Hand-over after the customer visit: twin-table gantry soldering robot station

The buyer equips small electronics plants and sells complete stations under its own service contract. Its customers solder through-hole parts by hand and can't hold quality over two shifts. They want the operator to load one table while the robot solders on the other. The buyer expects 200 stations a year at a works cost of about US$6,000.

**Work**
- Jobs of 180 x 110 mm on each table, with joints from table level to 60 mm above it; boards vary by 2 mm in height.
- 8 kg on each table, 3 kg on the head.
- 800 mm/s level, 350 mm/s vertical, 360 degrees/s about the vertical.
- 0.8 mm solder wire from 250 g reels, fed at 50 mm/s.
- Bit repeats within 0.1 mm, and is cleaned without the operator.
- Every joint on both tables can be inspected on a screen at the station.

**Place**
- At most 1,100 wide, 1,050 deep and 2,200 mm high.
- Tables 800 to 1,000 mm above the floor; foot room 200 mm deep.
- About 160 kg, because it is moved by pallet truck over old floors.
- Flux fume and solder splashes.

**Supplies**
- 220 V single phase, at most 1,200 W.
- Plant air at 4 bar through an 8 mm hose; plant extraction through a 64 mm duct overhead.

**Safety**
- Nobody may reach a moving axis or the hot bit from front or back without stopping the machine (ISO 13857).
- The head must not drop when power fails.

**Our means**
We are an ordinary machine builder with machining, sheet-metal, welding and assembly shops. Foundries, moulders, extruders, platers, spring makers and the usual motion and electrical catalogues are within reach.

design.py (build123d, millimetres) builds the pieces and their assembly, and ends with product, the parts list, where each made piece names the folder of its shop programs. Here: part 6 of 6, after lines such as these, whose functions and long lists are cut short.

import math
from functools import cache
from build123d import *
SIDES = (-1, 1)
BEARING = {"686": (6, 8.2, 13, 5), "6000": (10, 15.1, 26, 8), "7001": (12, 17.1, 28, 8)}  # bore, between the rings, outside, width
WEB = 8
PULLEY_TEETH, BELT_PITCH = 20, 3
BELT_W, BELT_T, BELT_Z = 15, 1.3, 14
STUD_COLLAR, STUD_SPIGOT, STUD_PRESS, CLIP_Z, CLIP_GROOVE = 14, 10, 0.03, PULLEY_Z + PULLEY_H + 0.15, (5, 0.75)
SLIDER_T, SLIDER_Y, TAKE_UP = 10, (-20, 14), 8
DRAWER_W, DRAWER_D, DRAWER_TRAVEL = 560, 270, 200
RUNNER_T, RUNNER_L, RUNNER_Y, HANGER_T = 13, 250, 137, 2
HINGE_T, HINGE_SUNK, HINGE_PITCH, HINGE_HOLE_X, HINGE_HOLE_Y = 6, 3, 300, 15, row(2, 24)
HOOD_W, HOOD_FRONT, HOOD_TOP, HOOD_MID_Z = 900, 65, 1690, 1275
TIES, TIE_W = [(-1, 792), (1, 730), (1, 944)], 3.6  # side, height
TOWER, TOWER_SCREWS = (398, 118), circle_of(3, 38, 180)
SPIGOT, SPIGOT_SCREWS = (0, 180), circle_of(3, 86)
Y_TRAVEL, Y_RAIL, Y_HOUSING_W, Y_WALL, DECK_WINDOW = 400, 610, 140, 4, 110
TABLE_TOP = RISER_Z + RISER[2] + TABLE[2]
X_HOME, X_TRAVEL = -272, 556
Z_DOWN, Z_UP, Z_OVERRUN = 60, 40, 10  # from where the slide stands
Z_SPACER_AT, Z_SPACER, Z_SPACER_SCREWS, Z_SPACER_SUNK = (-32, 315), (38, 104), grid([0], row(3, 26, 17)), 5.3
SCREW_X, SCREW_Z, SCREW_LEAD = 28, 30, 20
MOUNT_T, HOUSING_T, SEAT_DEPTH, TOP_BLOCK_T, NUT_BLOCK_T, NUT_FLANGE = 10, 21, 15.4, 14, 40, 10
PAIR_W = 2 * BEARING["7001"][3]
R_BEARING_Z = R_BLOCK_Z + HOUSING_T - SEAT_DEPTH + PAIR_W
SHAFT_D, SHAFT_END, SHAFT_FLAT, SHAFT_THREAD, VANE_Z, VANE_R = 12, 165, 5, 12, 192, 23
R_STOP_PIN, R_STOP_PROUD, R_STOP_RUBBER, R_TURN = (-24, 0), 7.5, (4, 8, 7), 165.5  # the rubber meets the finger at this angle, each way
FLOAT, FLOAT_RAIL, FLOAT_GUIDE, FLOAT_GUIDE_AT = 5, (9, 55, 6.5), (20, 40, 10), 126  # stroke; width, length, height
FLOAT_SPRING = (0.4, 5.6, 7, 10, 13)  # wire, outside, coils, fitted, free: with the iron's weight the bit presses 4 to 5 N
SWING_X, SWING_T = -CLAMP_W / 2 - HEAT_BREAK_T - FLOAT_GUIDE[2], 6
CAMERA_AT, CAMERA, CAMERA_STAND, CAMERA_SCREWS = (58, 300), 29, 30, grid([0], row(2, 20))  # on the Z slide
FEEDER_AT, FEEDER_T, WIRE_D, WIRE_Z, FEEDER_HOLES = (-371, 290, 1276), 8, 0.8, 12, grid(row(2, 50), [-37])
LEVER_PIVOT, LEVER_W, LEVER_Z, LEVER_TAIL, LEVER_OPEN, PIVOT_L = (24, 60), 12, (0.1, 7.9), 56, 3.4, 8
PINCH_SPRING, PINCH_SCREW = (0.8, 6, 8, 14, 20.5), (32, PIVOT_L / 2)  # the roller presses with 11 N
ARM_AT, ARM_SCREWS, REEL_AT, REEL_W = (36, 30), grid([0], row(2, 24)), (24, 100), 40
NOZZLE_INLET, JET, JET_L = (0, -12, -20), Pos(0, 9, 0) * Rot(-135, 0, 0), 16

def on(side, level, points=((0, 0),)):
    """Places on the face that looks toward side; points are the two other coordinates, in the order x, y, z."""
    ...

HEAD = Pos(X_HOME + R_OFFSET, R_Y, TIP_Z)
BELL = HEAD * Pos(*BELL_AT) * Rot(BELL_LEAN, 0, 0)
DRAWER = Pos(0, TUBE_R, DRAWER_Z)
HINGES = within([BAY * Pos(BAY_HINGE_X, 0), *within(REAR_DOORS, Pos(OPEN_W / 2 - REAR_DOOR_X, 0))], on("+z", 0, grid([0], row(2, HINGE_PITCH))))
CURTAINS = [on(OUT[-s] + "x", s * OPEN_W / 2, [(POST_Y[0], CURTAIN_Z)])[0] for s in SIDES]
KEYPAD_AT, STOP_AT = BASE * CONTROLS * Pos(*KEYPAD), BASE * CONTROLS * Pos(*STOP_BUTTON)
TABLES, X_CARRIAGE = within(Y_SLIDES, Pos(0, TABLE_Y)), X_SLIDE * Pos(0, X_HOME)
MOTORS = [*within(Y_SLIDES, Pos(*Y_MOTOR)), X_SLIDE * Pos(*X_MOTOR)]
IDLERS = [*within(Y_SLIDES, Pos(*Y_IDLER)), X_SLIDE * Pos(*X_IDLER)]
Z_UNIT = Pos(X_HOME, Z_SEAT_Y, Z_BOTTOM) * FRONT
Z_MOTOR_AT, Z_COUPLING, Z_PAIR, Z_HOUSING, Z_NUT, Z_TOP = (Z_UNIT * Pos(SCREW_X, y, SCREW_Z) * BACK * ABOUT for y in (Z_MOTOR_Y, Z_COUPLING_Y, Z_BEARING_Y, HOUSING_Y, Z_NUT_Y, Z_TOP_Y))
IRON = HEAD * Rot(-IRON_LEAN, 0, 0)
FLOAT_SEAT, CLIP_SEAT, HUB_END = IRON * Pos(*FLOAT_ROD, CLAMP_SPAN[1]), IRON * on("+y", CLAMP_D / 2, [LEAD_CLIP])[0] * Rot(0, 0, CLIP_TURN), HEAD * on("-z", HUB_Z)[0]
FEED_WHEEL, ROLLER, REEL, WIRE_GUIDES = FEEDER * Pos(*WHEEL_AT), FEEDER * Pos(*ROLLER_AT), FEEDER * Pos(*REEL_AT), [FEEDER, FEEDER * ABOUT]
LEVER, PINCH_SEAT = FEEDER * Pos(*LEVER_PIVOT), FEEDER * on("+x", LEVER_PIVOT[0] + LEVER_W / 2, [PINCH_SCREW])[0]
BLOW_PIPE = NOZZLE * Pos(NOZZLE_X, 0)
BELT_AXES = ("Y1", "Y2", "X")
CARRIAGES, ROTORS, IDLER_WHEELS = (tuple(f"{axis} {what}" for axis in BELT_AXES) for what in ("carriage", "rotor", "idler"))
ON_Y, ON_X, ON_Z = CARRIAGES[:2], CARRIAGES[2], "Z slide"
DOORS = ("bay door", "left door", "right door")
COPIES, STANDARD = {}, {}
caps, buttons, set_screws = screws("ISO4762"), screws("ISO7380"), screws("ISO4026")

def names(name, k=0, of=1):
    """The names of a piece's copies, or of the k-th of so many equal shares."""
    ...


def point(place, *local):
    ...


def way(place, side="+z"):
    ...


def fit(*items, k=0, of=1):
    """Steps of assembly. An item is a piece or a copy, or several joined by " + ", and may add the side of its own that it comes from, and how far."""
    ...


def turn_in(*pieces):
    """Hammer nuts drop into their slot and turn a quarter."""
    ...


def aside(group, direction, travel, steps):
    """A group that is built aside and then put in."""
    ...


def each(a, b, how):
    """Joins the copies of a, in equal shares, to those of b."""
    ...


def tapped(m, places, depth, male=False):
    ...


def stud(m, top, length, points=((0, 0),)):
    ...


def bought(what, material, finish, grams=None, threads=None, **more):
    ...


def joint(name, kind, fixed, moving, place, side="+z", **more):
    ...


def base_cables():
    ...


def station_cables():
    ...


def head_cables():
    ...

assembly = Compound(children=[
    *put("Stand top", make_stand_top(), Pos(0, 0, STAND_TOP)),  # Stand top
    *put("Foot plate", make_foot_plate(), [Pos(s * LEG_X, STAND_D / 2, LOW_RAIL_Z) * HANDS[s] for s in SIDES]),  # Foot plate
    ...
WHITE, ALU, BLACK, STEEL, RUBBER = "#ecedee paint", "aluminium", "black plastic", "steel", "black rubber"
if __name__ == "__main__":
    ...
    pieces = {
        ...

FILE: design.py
        "Feed needle": bought("solder wire nozzle for 0.8 wire, with push-in collet for 4 mm tube", "stainless steel", "stainless steel"),
        **{name: bought(f"knurled thumb screw M4x{length}", "stainless steel", "stainless steel", None, stud(4, 0, length)) for name, length in (("Short thumb screw", 10), ("Long thumb screw", 16))},
        "Fume hose": bought("wire-reinforced fabric hose, 64 bore", "fabric", "#3b3839 fabric", 180, flexible=True),
        "Hose clip": bought("worm-drive hose clip 60 to 80", "stainless steel", "stainless steel"),
        "Camera": bought("industrial camera 1/1.8 inch with 16 mm C-mount lens and ring light, 24 V 6 W", ALU, "black paint", 190, tapped(3, on("-z", 0, CAMERA_SCREWS), 6)),
        "Roller stud": bought("rubber-tyred pinch roller 20 x 6 on an M5 stud", STEEL, STEEL, None, stud(5, 0, 7)),
        "Pinch roller": bought("rubber-tyred pinch roller 20 x 6 on an M5 stud", "rubber", "grey rubber"),
        "Tube fitting": bought("push-in fitting M6 for 4 mm tube", "brass", "chrome", None, stud(6, 0, 6)),
        "Solder reel": bought("reel of 0.8 solder wire, 250 g", "ABS", "green plastic", 270),
        "Air nozzle": bought("blow nozzle with push-in elbow for 4 mm tube", "brass", "chrome"),
    }

    # The stand is MIG welded, its panels and the sheet boxes are TIG stitch welded, the dross tray is TIG seam welded, the bell is TIG welded to its ring
    stand_welds = [
        *each("Weld nut", "Foot plate", "weld"), *each([*names("Leg"), "Hinge leg-1"], "Foot plate", "weld"),
        *[weld for rails in (names("Side rail", 0, 2), names("Side rail", 1, 2), names("Top side rail")) for weld in each([*names("Leg"), "Hinge leg-1"], rails, "weld")],
        *[weld for k in (0, 1) for weld in each("Knee post", names("Side rail", k, 2), "weld") + each(names("Side rail", k, 2), [f"Cross rail-{k + 3}"], "weld")],
        *[[leg, rail, "weld"] for leg in ("Leg-1", "Leg-3") for rail in ("Cross rail-1", "Top rail-1")],
        *[[leg, rail, "weld"] for leg in ("Leg-2", "Hinge leg-1") for rail in ("Cross rail-2", "Catch rail-1")],
        *[[side, rail, "weld"] for side in names("Top side rail") for rail in ("Top rail-2", "Top rail-3", "Stand top-1")],
        *each(["Top rail-1", "Catch rail-1"], "Stand top", "weld"), *each(["Cross rail-1", "Top rail-1"], "Apron", "weld"),
        *each(["Cross rail-3", "Cross rail-4"], "Knee panel", "weld"), *each(["Cross rail-2", "Cross rail-3"], "Bay floor", "weld"),
        *[weld for k in (0, 1) for panel in ("Knee lining", "Side panel") for weld in each(panel, names("Side rail", k, 2), "weld")],
        *each("Upper side panel", "Top side rail", "weld"), *each("Upper side panel", names("Side rail", 1, 2), "weld"),
        *each("Drawer hanger", ["Cross rail-1"], "weld"), *each("Drawer hanger", ["Cross rail-4"], "weld"), ["Pendant holder-1", "Leg-1", "weld"]]
    joins = [
        *stand_welds, ["Drawer front-1", "Drawer pan-1", "weld"], *each("Cleaner side", "Cleaner cup", "weld"), *each("Cleaner side", "Cleaner ledge", "weld"), ["Fume bell-1", "Bell ring-1", "weld"],
        *each("Dross side", "Dross tray", "weld"),
        *each("Bay clinch nut", "Bay floor", "press"), *each("Top clinch nut", "Stand top", "press"), *each("Door clinch nut", "Rear door", "press"),
        *each("Hinge clinch nut", ["Bay door-1", *names("Rear door")], "press"), *each("Pan clinch nut", "Base pan", "press"), *each("Standoff", "Base pan", "press"),
        *each("Fascia clinch nut", "Fascia", "press"), *each("Deck clinch nut", "Deck", "press"), *each("Tray clinch nut", "Chain tray", "press"), *each("Cover clinch nut", "Z cover", "press"),
        *each("Shelf clinch nut", "Head shelf", "press"), *each("Box clinch nut", "Head shelf", "press"), *each("Cup clinch nut", "Cleaner cup", "press"),
        *each("Idler stud", "Idler slider", "press"), *each("Idler outer ring", names("Idler") * 2, "press"), *each("Dowel", "Z back plate", "press"),
        ["Top inner ring-1", "Ball screw-1", "press"], *each("Swing dowel", "Tool hub", "press"),
        *each("R stop pin", "Tool hub", "press"), *each("R stop rubber", "R stop pin", "press"),
        *each("Bulkhead dowel", "Base side", "press"), *each("Column dowel", "Base side", "press"), *each("Beam dowel", "Column", "press"), *each("Y housing dowel", "Y housing", "press"),
        ["Drawer grommet-1", "Drawer pan-1", "snap"], ["Keyboard-1", "Drawer pan-1", "rests"],
        *each(["Light switch-1", "Mains switch-1"], "Fascia", "snap"), *each(["Terminal row-1", "Contactor-1", "Safety relay-1"], "DIN rail", "snap"),
        *each("Grommet", "Stand top", "snap"), *each("Tube grommet", "Cleaner cup", "snap"), *each("Rivet nut", ["Hinge leg-1", "Hinge leg-1", "Catch rail-1"], "crimp"),
        *each("Robot foot", "Stand top", "rests"), ["Dross tray-1", "Cleaner ledge-1", "rests"], ["Tie mount-1", "Deck-1", "glue"], ["Cable duct-1", "Column-1", "glue"],
        ["Inlet plug-1", "Mains inlet-1", "press"],  # its sprung contacts hold it, and a hand pulls it out
        ["Head cable tie-1", "Cable rest-1", "tie"],
        *[[tie, f"Front post-{1 + (side > 0)}", "tie"] for tie, (side, _) in zip(names("Cable tie"), TIES)],
        *each("Hose clip", "Fume hose", "clamp"), *each("Hose clip", ["Fume bell-1", "Roof spigot-1"], "clamp")]  # each clip squeezes the hose's cuff onto the neck

    ABOVE, BELOW, AHEAD, ASTERN, LEFT, RIGHT = [0, 0, 1], [0, 0, -1], [0, -1, 0], [0, 1, 0], [-1, 0, 0], [1, 0, 0]

    def belt_drive(k, guides):
        """Motor, idler, belt, guides and end blocks of Y1, Y2 or X."""
        axis, share = BELT_AXES[k], dict(k=k, of=3)
        over, under = way(MOTORS[k]), way(MOTORS[k], "-z")
        return [
            *aside(f"{axis} motor", under, 60, fit("Axis motor + Axis rotor", "Pulley", "Pulley set screw", **share)), *fit("Axis motor screw", **share),
            *aside(f"{axis} slider", under, 60, fit("Idler slider", "Idler stud", **share)), *fit(("Tension anchor", "-z"), "Slider screw", "Tension screw", **share),
            *aside(f"{axis} idler", over, 40, [*fit("Idler", **share), *fit(("Idler inner ring + Idler outer ring", "-z"), k=k, of=6), *fit("Idler spacer", **share),
                                               *fit("Idler inner ring + Idler outer ring", k=k + 3, of=6)]),
            *fit(("Idler clip", "-x", 12), **share), {"put": [[*names("Y belt"), "X belt-1"][k]], "in_place": "threaded"},
            *fit("Belt block", "Belt clamp", ("Belt clamp screw", "+z", 11), **share), *guides,
            *[step for end in (2 * k, 2 * k + 1) for step in aside(f"end block {end + 1}", over, 50, fit("End block", "Buffer", k=end, of=6))],
            *fit("End block screw", "Home sensor", "Sensor screw", **share)]

    def door(k, steps):
        share = dict(k=k, of=3)
        return [*aside(DOORS[k], ASTERN, 60, [*steps, *fit("Hinge clinch nut", "Door leaf + Frame leaf", "Door leaf screw", **share)]), *fit("Frame leaf screw", **share)]

    def bearing_pair(k):
        return [*fit(("Pair inner ring + Pair outer ring", "-z"), k=2 * k + 1, of=4), *fit(("Pair inner ring + Pair outer ring", "-z"), k=2 * k, of=4),
                *fit(("Retainer", "-z"), "Retainer screw", k=k, of=2)]

    def side_bar(k):
        """One of the hood's four side rails with its two cubes."""
        return [*fit("Hood side rail", k=k, of=4), *[{"put": [cube], "from": end, "travel": 40} for cube, end in zip(names("Corner cube", k, 4), (AHEAD, ASTERN))], *fit("Side rail screw", k=k, of=4)]

    stand = [
        {"put": ["Foot plate-1"]}, *fit("Weld nut", k=0, of=2), *fit(("Leg-1", "-x"), ("Leg-2", "-x"), "Side rail-1", "Cross rail-2", "Cross rail-3", "Side rail-2", ("Foot plate-2", "-z")),
        *fit("Weld nut", k=1, of=2), *fit(("Leg-3", "-x"), ("Hinge leg", "-x"), ("Knee post", "-x")), *fit(("Side rail", "+z", 250), k=1, of=2),
        *aside("bay floor", ABOVE, 700, fit("Bay floor", "Bay clinch nut")),
        *fit(("Cross rail-1", "-y"), "Cross rail-4", "Top side rail", "Drawer hanger", "Top rail", "Catch rail", "Apron", "Knee panel", "Knee lining", "Side panel", "Upper side panel", ("Pendant holder", "-x")),
        *aside("stand top", ABOVE, 40, fit("Stand top", "Top clinch nut")), *fit("Grommet"), {"put": names("Rivet nut")[:4], "from": ASTERN, "travel": 30},
        *[step for k in range(4) for step in aside(f"foot {k + 1}", BELOW, 70, fit("Levelling foot + Foot pad", ("Foot lock nut", "-z", 80), k=k, of=4))],
        *aside("drawer", AHEAD, 300, [*fit("Drawer pan", "Drawer front", "Drawer grommet"), *fit("Pull + Pull shell", "Pull nut", k=0, of=2), *fit(("Runner bar + Runner channel", "+x"), "Drawer screw", "Keyboard")]),
        *fit("Hanger screw", "Computer", "Heater controller", "Heater contactor", "Mains box", "Junction box-1", "Air set"), {"put": names("Bay screw"), "path": [[0, 0, 160], [0, 500, 0]]},
        *fit("Gland", "Air union", "Gland nut", "Earth star washer-1", "Earth lug-1", "Earth screw-1"),
        *[{"put": copies, "path": [[0, -15, 0], [0, 0, -60], [0, 120, 0]]} for copies in (names("Rivet nut")[4:], names("Bay catch"), names("Catch screw", 0, 3))],
        *door(0, [*fit("Bay door"), *fit("Pull + Pull shell", "Pull nut", k=1, of=2)])]
    z_unit = [
        *fit("Z back plate", ("Dowel", "-z"), "Z rail", "Z rail screw", ("Z guide block", "+y", 200), "Z spacer", "Z spacer screw"),
        *aside("Z screw", AHEAD, 60, [
            *fit("Ball screw + Ball nut", ("Nut block", "+z", 90), "Flange screw"),
            *aside("Z fixed end", BELOW, 60, [*fit("Z bearing block"), *bearing_pair(0), *fit("Z buffer-1")]), *fit(("Locknut-1", "-z"), ("Z coupling", "-z"), "Coupling set screw-2", "Top inner ring + Top outer ring"),
            *aside("Z free end", ABOVE, 30, fit("Z top block", "Z buffer-2"))]),
        *fit(("Z motor mount", "+y"), "Z block screw", ("Z motor + Z brake + Z rotor", "-z"), "Z motor screw", "Coupling set screw-1")]
    head = [
        *fit("Z slide", ("Z flag", "+x"), "Z flag screw", "Cable rest", "Rest screw"),
        *aside("R unit", AHEAD, 60, [
            *fit("R bearing block"), *bearing_pair(1), *fit(("R shaft", "-z"), ("Locknut-2", "-z"), ("R coupling", "-z"), "Coupling set screw-4", ("R vane", "-z"), ("R sleeve", "-z"), ("Limit sensor-3", "-y")),
            *fit("Limit screw", k=2, of=3), *fit(("R stop", "-z"), "R stop screw"), *aside("R motor", ABOVE, 40, [*fit("R motor plate", ("R gear motor + R gear output", "-z")), *fit("Head motor screw", k=0, of=2)]), *fit("Coupling set screw-3")]),
        *fit("Head screw", k=0, of=3), *fit("Head screw", k=1, of=3), *fit(("R cover", "-y", 130), "R cover screw", "Feeder arm"), *fit("Head screw", k=2, of=3), *fit("Camera block", "Camera", "Camera screw"),
        *aside("feeder", AHEAD, 80, [
            *fit("Feeder plate", ("Head motor + Head rotor", "-z")), *fit("Head motor screw", k=1, of=2),
            *fit("Feed wheel", "Wheel set screw", "Wire guide", "Wire guide screw", "Tube fitting", "Wire sensor", "Pinch lever", "Lever shoulder screw", "Roller stud + Pinch roller",
                 "Pinch spring", "Pressure washer", "Pressure screw", "Reel axle", "Reel axle screw", "Solder reel", "Reel knob")]),
        *fit("Feeder screw"),
        *aside("tool", BELOW, 50, [
            *fit("Iron clamp", ("Heat break", "-x"), "Float rail", "Iron clamp screw", ("Float guide block", "+y"), "Float spring", "Float stop", "Float shoulder screw",
                 ("Swing plate", "-x"), "Float guide screw", "Float stop screw"),
            *aside("hub", RIGHT, 60, fit("Tool hub", ("Swing dowel", "-z"), "R stop pin", "R stop rubber")),
            *fit("Swing washer", "Swing screw", ("Soldering iron + Soldering bit", "-z", 90), "Iron set screw", "Lead clip", "Lead clip screw", ("Feed arm", "+x"), "Feed arm screw",
                 ("Feed link", "+y"), "Short thumb screw-1", ("Needle holder", "-x"), "Long thumb screw", ("Feed needle", "+z", 80), "Short thumb screw-2")]),
        *fit(("Hub cap", "+z", 20), ("Hub screw", "+z", 25), "Hub set screw"), *aside("bell", AHEAD, 60, fit("Bell ring", ("Fume bell", "-z"))), *fit("Ring screw")]
    robot = [
        *fit("Base side-1", ("Bulkhead", "+x"), ("Base side-2", "+x"), "Bulkhead screw", ("Bulkhead dowel", "-z")),
        *aside("pan", BELOW, 140, fit("Base pan", "Pan clinch nut", ("Standoff", "-z"))), *fit("Pan screw", ("Robot foot", "-z")),
        *fit(("Fan", "-z", 30), "Fan screw", ("Mains inlet", "-z", 30), "Inlet screw", "Round socket", ("Socket nut", "+z", 30), "Motor driver", "Power supply", "Control supply", "Motion controller", "DIN rail",
             "Earth star washer-2", "Earth lug-2", "Earth screw-2", "Case screw", "Terminal row", "Contactor", "Safety relay", "IO board", "Board screw"),
        *[step for k in (0, 1) for step in aside(f"Y{k + 1} slide", ABOVE, 130, [*fit("Y housing", k=k, of=2), *belt_drive(k, fit("Y rail", "Y rail screw", ("Y guide block", "-y", 200), k=k, of=2))])],
        *fit("Y housing screw", ("Y housing dowel", "-z")),
        *aside("fascia", AHEAD, 90, [
            *fit("Fascia", ("Fascia clinch nut", "+z", 10), "Earth star washer-3", "Earth lug-3", "Earth screw-3"),
            *fit("Push button", "Start button", ("Button nut", "+z", 30), "Stop collar", "Emergency stop button", ("Stop nut", "+z", 40)),
            {"put": ["Keypad-1", "Keypad display-1", *names("Keypad dome")], "from": way(KEYPAD_AT), "travel": 30},
            *fit("Keypad nut", "Light switch + Green rocker", "Mains switch + Red rocker", ("Pendant socket", "-z"), ("USB socket", "-z"), "Jack post", "Socket screw")]),
        *fit("Fascia screw"), *aside("deck", ABOVE, 50, fit("Deck", "Deck clinch nut", "Buzzer", "Buzzer nut", "Tie mount")), *fit(("Side deck-1", "-z"), "Side deck-2", "Deck screw"),
        *[step for k in (0, 1) for step in aside(f"Y{k + 1} carriage", ABOVE, 50, [*fit("Y carriage", k=k, of=2), *fit(("Home flag", "-z"), "Flag screw", k=k, of=3)])],
        *fit("Y carriage screw", "Belt block screw"),
        *fit(("Y end plate", "+y"), "Y cover", "End plate screw", "Saddle", "Saddle screw", "Riser", "Table", ("Table screw", "+z", 80), "Cleaner plate", "Cleaner screw"),
        *aside("cleaner", ABOVE, 40, [
            *fit("Cleaner cup", ("Cup clinch nut", "+z", 20), ("Cleaner side-1", "-x"), ("Cleaner ledge", "+x"), ("Cleaner side-2", "+x"), "Tube grommet"), *aside("nozzle post", AHEAD, 30, fit("Post foot", "Nozzle post", "Post set screw")),
            *fit("Post foot screw", "Nozzle clamp", "Air nozzle", "Nozzle set screw")]),
        *fit(("Cup screw", "+z", 120)), *aside("dross tray", ABOVE, 70, fit("Dross tray", ("Dross side-1", "-x"), ("Dross side-2", "+x"))),
        *fit(("Column-1", "-x"), ("Column-2", "+x"), "Column screw", "Column dowel"),
        *aside("beam", ABOVE, 460, [
            *fit("X beam"), *belt_drive(2, fit("X rail", "X rail screw", ("X guide block", "-y", 200))),
            *fit("X carriage", "X carriage screw", "X belt block screw"),
            *fit("X cover", "X cover screw"), *aside("chain tray", ASTERN, 60, fit("Chain tray", "Tray clinch nut")), *fit(("Tray screw", "+z", 20), "X spacer"),
            *aside("Z unit", AHEAD, 100, z_unit), *fit("Z plate washer", "Z plate screw"),
            *aside("Z cover", AHEAD, 100, [*fit("Z cover", "Cover clinch nut", "Loom plug", "Loom plug nut"), *[step for k in (0, 1) for step in fit("Limit sensor", "Limit screw", k=k, of=3)]]), *fit("Z cover screw")]),
        *fit("Beam screw", "Beam dowel", ("Column cover", "+x"), "Column cover screw", "Column cap", "Cap screw", ("Cable duct", "+y")),
        *aside("shelf", ABOVE, 50, [*fit("Head shelf", "Shelf clinch nut", "Box clinch nut"), *fit(("Home flag", "-z"), "Flag screw", k=2, of=3)]), *fit("Junction box-2", "Shelf screw", ("Cable chain", "+z", 90), ("Chain screw", "+z", 20)),
        *aside("head", AHEAD, 100, head), *fit("Slide screw")]
    window_nuts = ("Rail hammer nut", "Post hammer nut")
    hood = [
        *side_bar(0), *fit("Hood cross rail-1"), *aside("lower right bar", RIGHT, 40, side_bar(1)), *fit("Cross rail screw-1", "Cross rail screw-2", "Front post", "Rear post"), *fit("Post screw", k=0, of=2),
        *aside("middle rail", ABOVE, 450, fit("Hood cross rail-2", ("Rail slot cover-1", "+z", 900), "Middle rail screw")), *fit(("Post slot cover", "+z", 1000)),
        *[step for k in (0, 1) for step in aside(f"window {k + 1}", ABOVE, 1020, fit("Side window", ("Upright gasket", "+y"), ("Level gasket", "+y"), k=k, of=2))],
        *aside("top frame", ABOVE, 50, [
            *side_bar(2), *fit("Hood cross rail-3", "Hood cross rail-4", ("Rail slot cover-2", "+z", 900)), *aside("upper right bar", RIGHT, 40, side_bar(3)),
            *[step for k in (1, 2) for step in fit("Cross rail screw", k=k, of=3)]]),
        *fit("Post screw", k=1, of=2), *fit("Cube cap"), *turn_in(*[name for name in COPIES if name.endswith("hammer nut") and name not in window_nuts]),
        *fit(("Hood angle", "-x")), *fit("Angle screw", k=0, of=2), *fit("Monitor panel", "Panel screw"),
        *aside("monitor", ASTERN, 80, fit("Monitor + Screen bed + Monitor screen", ("Monitor strap", "-z"), "Monitor screw")), *fit("Strap screw"),
        *[{"put": [bar, *names("Curtain cap", k, 2)], "from": way(CURTAINS[k]), "travel": 40} for k, bar in enumerate(names("Light curtain"))], *fit("Curtain screw", "Hood catch", "Door switch", "Door switch screw"),
        *[step for k in (0, 1) for step in fit("Catch screw", k=k + 1, of=3) + door(k + 1, fit("Rear door", "Door clinch nut", "Door pane", "Pane washer", "Pane screw", "Door knob", k=k, of=2))]]
    tower = [copy for name in ("Tower foot", "Tower pole", "Tower body", "Green lamp", "Amber lamp", "Red lamp", "Tower collar", "Tower cap") for copy in names(name)]
    order = [
        *stand, *aside("robot", ABOVE, 60, robot), *aside("hood", ABOVE, 900, hood), *fit("Angle screw", k=1, of=2),
        *aside("hose", way(BELL), 30, fit("Fume hose", ("Hose clip-1", "-z", 20), ("Hose clip-2", "+z", 20))),
        *aside("roof", ABOVE, 60, [
            *fit("Roof", "Roof spigot"), {"put": tower, "from": ABOVE, "travel": 30}, *fit("Roof bolt washer", "Roof bolt"), *fit("Roof nut", k=1, of=2),
            *[{"put": [nut], "path": [[0, 0, 8], [round(2 * x), round(2 * y), 0]]} for nut, (x, y) in zip(names("Roof nut"), TOWER_SCREWS)]]),
        *fit("Roof washer", "Roof screw", "Inlet plug", ("Mains plug", "+z", 80)), {"put": names("Cable tie") + names("Head cable tie"), "in_place": "tied"},
        *turn_in(*window_nuts), *fit(("Rear window", "+y", 80), "Window washer", "Window screw")]

    product = {
        "name": "twin-table gantry soldering robot station",
        "yearly": 200,
        "pieces": pieces,
        "bodies": {body: [copy for copies in COPIES.values() for copy, _, own in copies if own == body] for body in dict.fromkeys(own for copies in COPIES.values() for _, _, own in copies)},
        "joins": joins,

        "joints": [
            *[joint(axis, "slide", "frame", body, place * Pos(0, 0, BELT_Z), "+y", range=[0, travel])
              for axis, body, place, travel in zip(BELT_AXES, CARRIAGES, [*TABLES, X_CARRIAGE], (Y_TRAVEL, Y_TRAVEL, X_TRAVEL))],
            joint("Z", "slide", ON_X, ON_Z, Z_UNIT * Pos(*Z_SPACER_AT, BELT_Z), "+y", range=[-Z_DOWN, Z_UP]),
            joint("R", "hinge", ON_Z, "tool", HEAD * Pos(0, 0, R_BEARING_Z - PAIR_W / 2), range=[-R_TURN, R_TURN]),
            joint("wire feed", "hinge", ON_Z, "feed wheel", FEED_WHEEL, "-z"),
            *[joint(body, "hinge", "frame", body, place * Pos(0, 0, BELT_Z)) for body, place in zip(ROTORS + IDLER_WHEELS, MOTORS + IDLERS)],
            joint("Z screw", "hinge", ON_X, "Z screw", Z_PAIR),
            joint("float", "slide", "tool", "iron", IRON * Pos(SWING_X + FLOAT_GUIDE[2] / 2, 0, FLOAT_GUIDE_AT), range=[0, FLOAT]),
            joint("pinch lever", "hinge", ON_Z, "pinch lever", LEVER * Pos(0, 0, PIVOT_L / 2), range=[0, LEVER_OPEN]),
            joint("pinch roller", "hinge", "pinch lever", "pinch roller", ROLLER * Pos(0, 0, WIRE_Z), "-z"),
            joint("reel", "hinge", ON_Z, "reel", REEL * Pos(0, 0, REEL_W / 2)),
            joint("drawer", "slide", "frame", "drawer", DRAWER * Pos(0, RUNNER_Y), "-y", range=[0, DRAWER_TRAVEL]),
            *[joint(name, "hinge", "frame", name, place * Pos(0, 0, HINGE_T), "+y", range=[0, 180]) for name, place in zip(DOORS, HINGES[::2])]],
        "stops": [{"joint": "float", "at": 0, "between": ["Float shoulder screw-1", "Float stop-1"]}, {"joint": "float", "at": FLOAT, "between": ["Iron clamp-1", "Float stop-1"]},
                  {"joint": "pinch lever", "at": LEVER_OPEN, "between": ["Pinch lever-1", "Feeder screw-1"]},
                  *[{"joint": "R", "at": s * R_TURN, "between": ["R stop rubber-1", "R stop-1"]} for s in SIDES]],
        "springs": [{"copy": "Float spring-1", "from": ["tool", point(FLOAT_SEAT, 0, 0, FLOAT_SPRING[3])], "to": ["iron", point(FLOAT_SEAT)]},
                    {"copy": "Pinch spring-1", "from": [ON_Z, point(PINCH_SEAT, 0, 0, PINCH_SPRING[3])], "to": ["pinch lever", point(PINCH_SEAT)]}],
        # Each belt is set to 50 N a run, half the rated pull; an angled key reaches the Y sliders once a deck strip is slid out
        "couples": [
            *[{"follows": rotor, "drive": axis, "ratio": 360 / (PULLEY_TEETH * BELT_PITCH), "between": [pulley, block_], "belt": belt}
              for rotor, axis, pulley, block_, belt in zip(ROTORS, BELT_AXES, names("Pulley"), names("Belt block"), [*names("Y belt"), "X belt-1"])],
            *[{"follows": wheel, "drive": rotor, "between": [idler, pulley], "belt": belt}
              for wheel, rotor, idler, pulley, belt in zip(IDLER_WHEELS, ROTORS, names("Idler"), names("Pulley"), [*names("Y belt"), "X belt-1"])],
            {"follows": "Z screw", "drive": "Z", "ratio": -360 / SCREW_LEAD, "between": ["Ball screw-1", "Ball nut-1"], "unit": True},
            {"follows": "pinch roller", "drive": "wire feed", "ratio": -1, "between": ["Pinch roller-1", "Feed wheel-1"], "friction": True}],
        # Rated is half a stepper's holding torque: 1 N m on a pitch radius of 9.55, 0.6 N m on a lead of 20 at 90%, 0.14 N m through 5:1 at 90%
        # On 48 V the motors still pull out at 130 N (X, Y) and 280 N (Z) at full speed
        "drives": [
            *[{"joint": axis, "by": [motor, rotor], "rated": 100, "peak": 200, "speed": 800} for axis, motor, rotor in zip(BELT_AXES, names("Axis motor"), names("Axis rotor"))],
            {"joint": "Z", "by": ["Z motor-1", "Z rotor-1"], "rated": 170, "peak": 335, "speed": 350, "brake": True},
            {"joint": "R", "by": ["R gear motor-1", "R gear output-1"], "rated": 0.63, "peak": 1.26, "speed": 360},
            {"joint": "wire feed", "by": ["Head motor-1", "Head rotor-1"], "rated": 0.25, "peak": 0.5, "speed": 290}],
        "tools": [{"on": "Soldering bit-1", "at": point(HEAD), "payload_kg": 3},
                  *[{"on": table, "at": point(place, 0, 0, TABLE_TOP), "payload_kg": 8} for table, place in zip(names("Table"), TABLES)]],
        "slings": [["Fume hose-1", "frame", ON_Z], ["Cable chain-1", "frame", ON_X]],  # the hose bends and the chain rolls; neither comes taut
        # Supply rails; each cable but the earth wires holds all cores of its circuit
        #   220 V, 6 A: cord, gland, breaker in the mains box; on to computer (0.3 A), heater contactor and heater controller (1 A), and the robot's inlet (4 A fuse, filter, red rocker, both supplies, 3.5 A)
        #   Earth: from the mains box to the stand, and from the inlet to pan, both supplies and fascia, each on a bare spot; the deck's strips are earthed by their screws
        #   48 V drives, 7.3 A: power supply, 25 A contactor, a 4 A fuse for each of six drivers of 4.2 A peak
        #   24 V control, 1.8 A of the control supply's 3.2, which shuts down under the 5 A of a socket's pin: safety relay, both contactors, Z brake, fan, and IO board (2 A fuse), which feeds the motion controller
        #   36 V heater, 5.6 A: heater controller, chain, head box, iron; its thermocouple returns in the same cable
        # Motors, by driver from the left: X (3 A) by its own socket; Z (2.8 A), R (1.3 A) and wire feed (1.5 A) by motor trunk, chain and head box; Y1 and Y2 (3 A) direct
        # IO board outputs, all to 0 V: Z brake (0.2 A) and ring light by the signal trunk; air valve and three tower lamps by station socket and bay box; buzzer direct
        # IO board inputs: home sensors of Y1 and Y2 direct, of X by the X socket; Z home, Z limit, R home and wire sensor by the signal trunk; five buttons; the green rocker for the ring light
        # Stop: emergency stop, light curtain and the rear doors' switches open the safety relay
        #   At once it cuts the Z brake's plus, drops the heater contactor (by station socket and bay box) and tells the controller, which ramps X and Y down in 0.13 s
        #   After 0.3 s it drops the drives' contactor; it closes again only by the button beside the emergency stop, and only if the mirror contacts show both contactors open
        #   The red rocker takes the 24 V from the heater contactor's coil, and so switches the iron off too
        #   The curtain guards the upper 230 of the front opening; below it the front is open. Under the rear doors a fixed window shuts the back, and comes off only with a tool
        # The camera reaches the computer through the chain; the computer feeds the monitor, reads the keyboard in the drawer and talks to the controller by the station socket
        #   It sets the iron's temperature by RS-485, and holds the job while the heater controller reports the iron cold or failed
        "cables": base_cables() + station_cables() + head_cables(),
        # All set screws, and the screws of the drives, carriages, Z unit, head, drawer and door leaves, go in with medium thread lock; none touches the acrylic
        "order": order,
        "tolerances": {
            "Idler stud": {"features": [{"at": [(STUD_SPIGOT + STUD_PRESS) / 2, 0, -WEB - SLIDER_T / 2], "size": "js6"}, {"at": [BEARING["686"][0] / 2, 0, BELT_Z], "size": "h6"}]},
            "R shaft": {"features": [{"at": [SHAFT_D / 2, 0, R_BEARING_Z - PAIR_W / 2], "size": "h6"}]},
            # The pair stands 0.05 to 0.65 proud of its seat, so the retainer always clamps it
            **{name: {"features": [{"at": [BEARING["7001"][2] / 2, 0, HOUSING_T / 2], "size": "H7"}, {"at": [BEARING["7001"][2] / 2 - 1, 0, z], "place": 0.05}]}
               for name, z in (("Z bearing block", SEAT_DEPTH), ("R bearing block", HOUSING_T - SEAT_DEPTH))},
            # The frame is clocked square on its screws, then reamed and dowelled
            "together": [["Base side", "Bulkhead"], ["Base side", "Column"], ["Column", "X beam"], ["Y housing", "Bulkhead"]]},
        "show": [
            {"move": {"X": 70, "Y1": 135, "Z": Z_UP}, "seconds": 0.8}, {"move": {"Z": -40, "R": 45}, "seconds": 0.5}, {"move": {"Z": -42.5, "float": 2, "wire feed": 120}, "seconds": 0.5},
            {"move": {"X": 150, "Y1": 185, "R": -60, "wire feed": 300}, "seconds": 0.9}, {"move": {"Z": Z_UP, "float": 0}, "seconds": 0.4},
            {"move": {"X": 530, "Y1": 0, "Y2": 205, "R": 90}, "seconds": 1}, {"move": {"Z": -40}, "seconds": 0.4}, {"move": {"Z": -42.5, "float": 2}, "seconds": 0.1},
            {"move": {"X": 420, "Y2": 150, "wire feed": 500}, "seconds": 0.8}, {"move": {"Z": 0, "float": 0}, "seconds": 0.3},
            {"move": {"X": 305, "Y2": 0}, "seconds": 0.5}, {"move": {"Z": -58}, "seconds": 0.3}, {"move": {"Z": 0}, "seconds": 0.3}, {"move": {"X": 0, "R": 0}, "seconds": 0.6}],
        "carries": [{"on": [table], "newtons": 80} for table in names("Table")],
        "spec": {"grams": 160000, "volts": 220, "watts": 1200, "flows": [
            {"of": "air", "bar": 4, "in": point(BLOW_PIPE * Pos(*NOZZLE_INLET), 0, 0, 1), "out": point(BLOW_PIPE * JET, 0, 0, JET_L - 1), "bore": 1},
            {"of": "air", "bar": 0.01, "in": point(BELL), "out": [*SPIGOT, HOOD_TOP + 20], "bore": 45}]},
    }
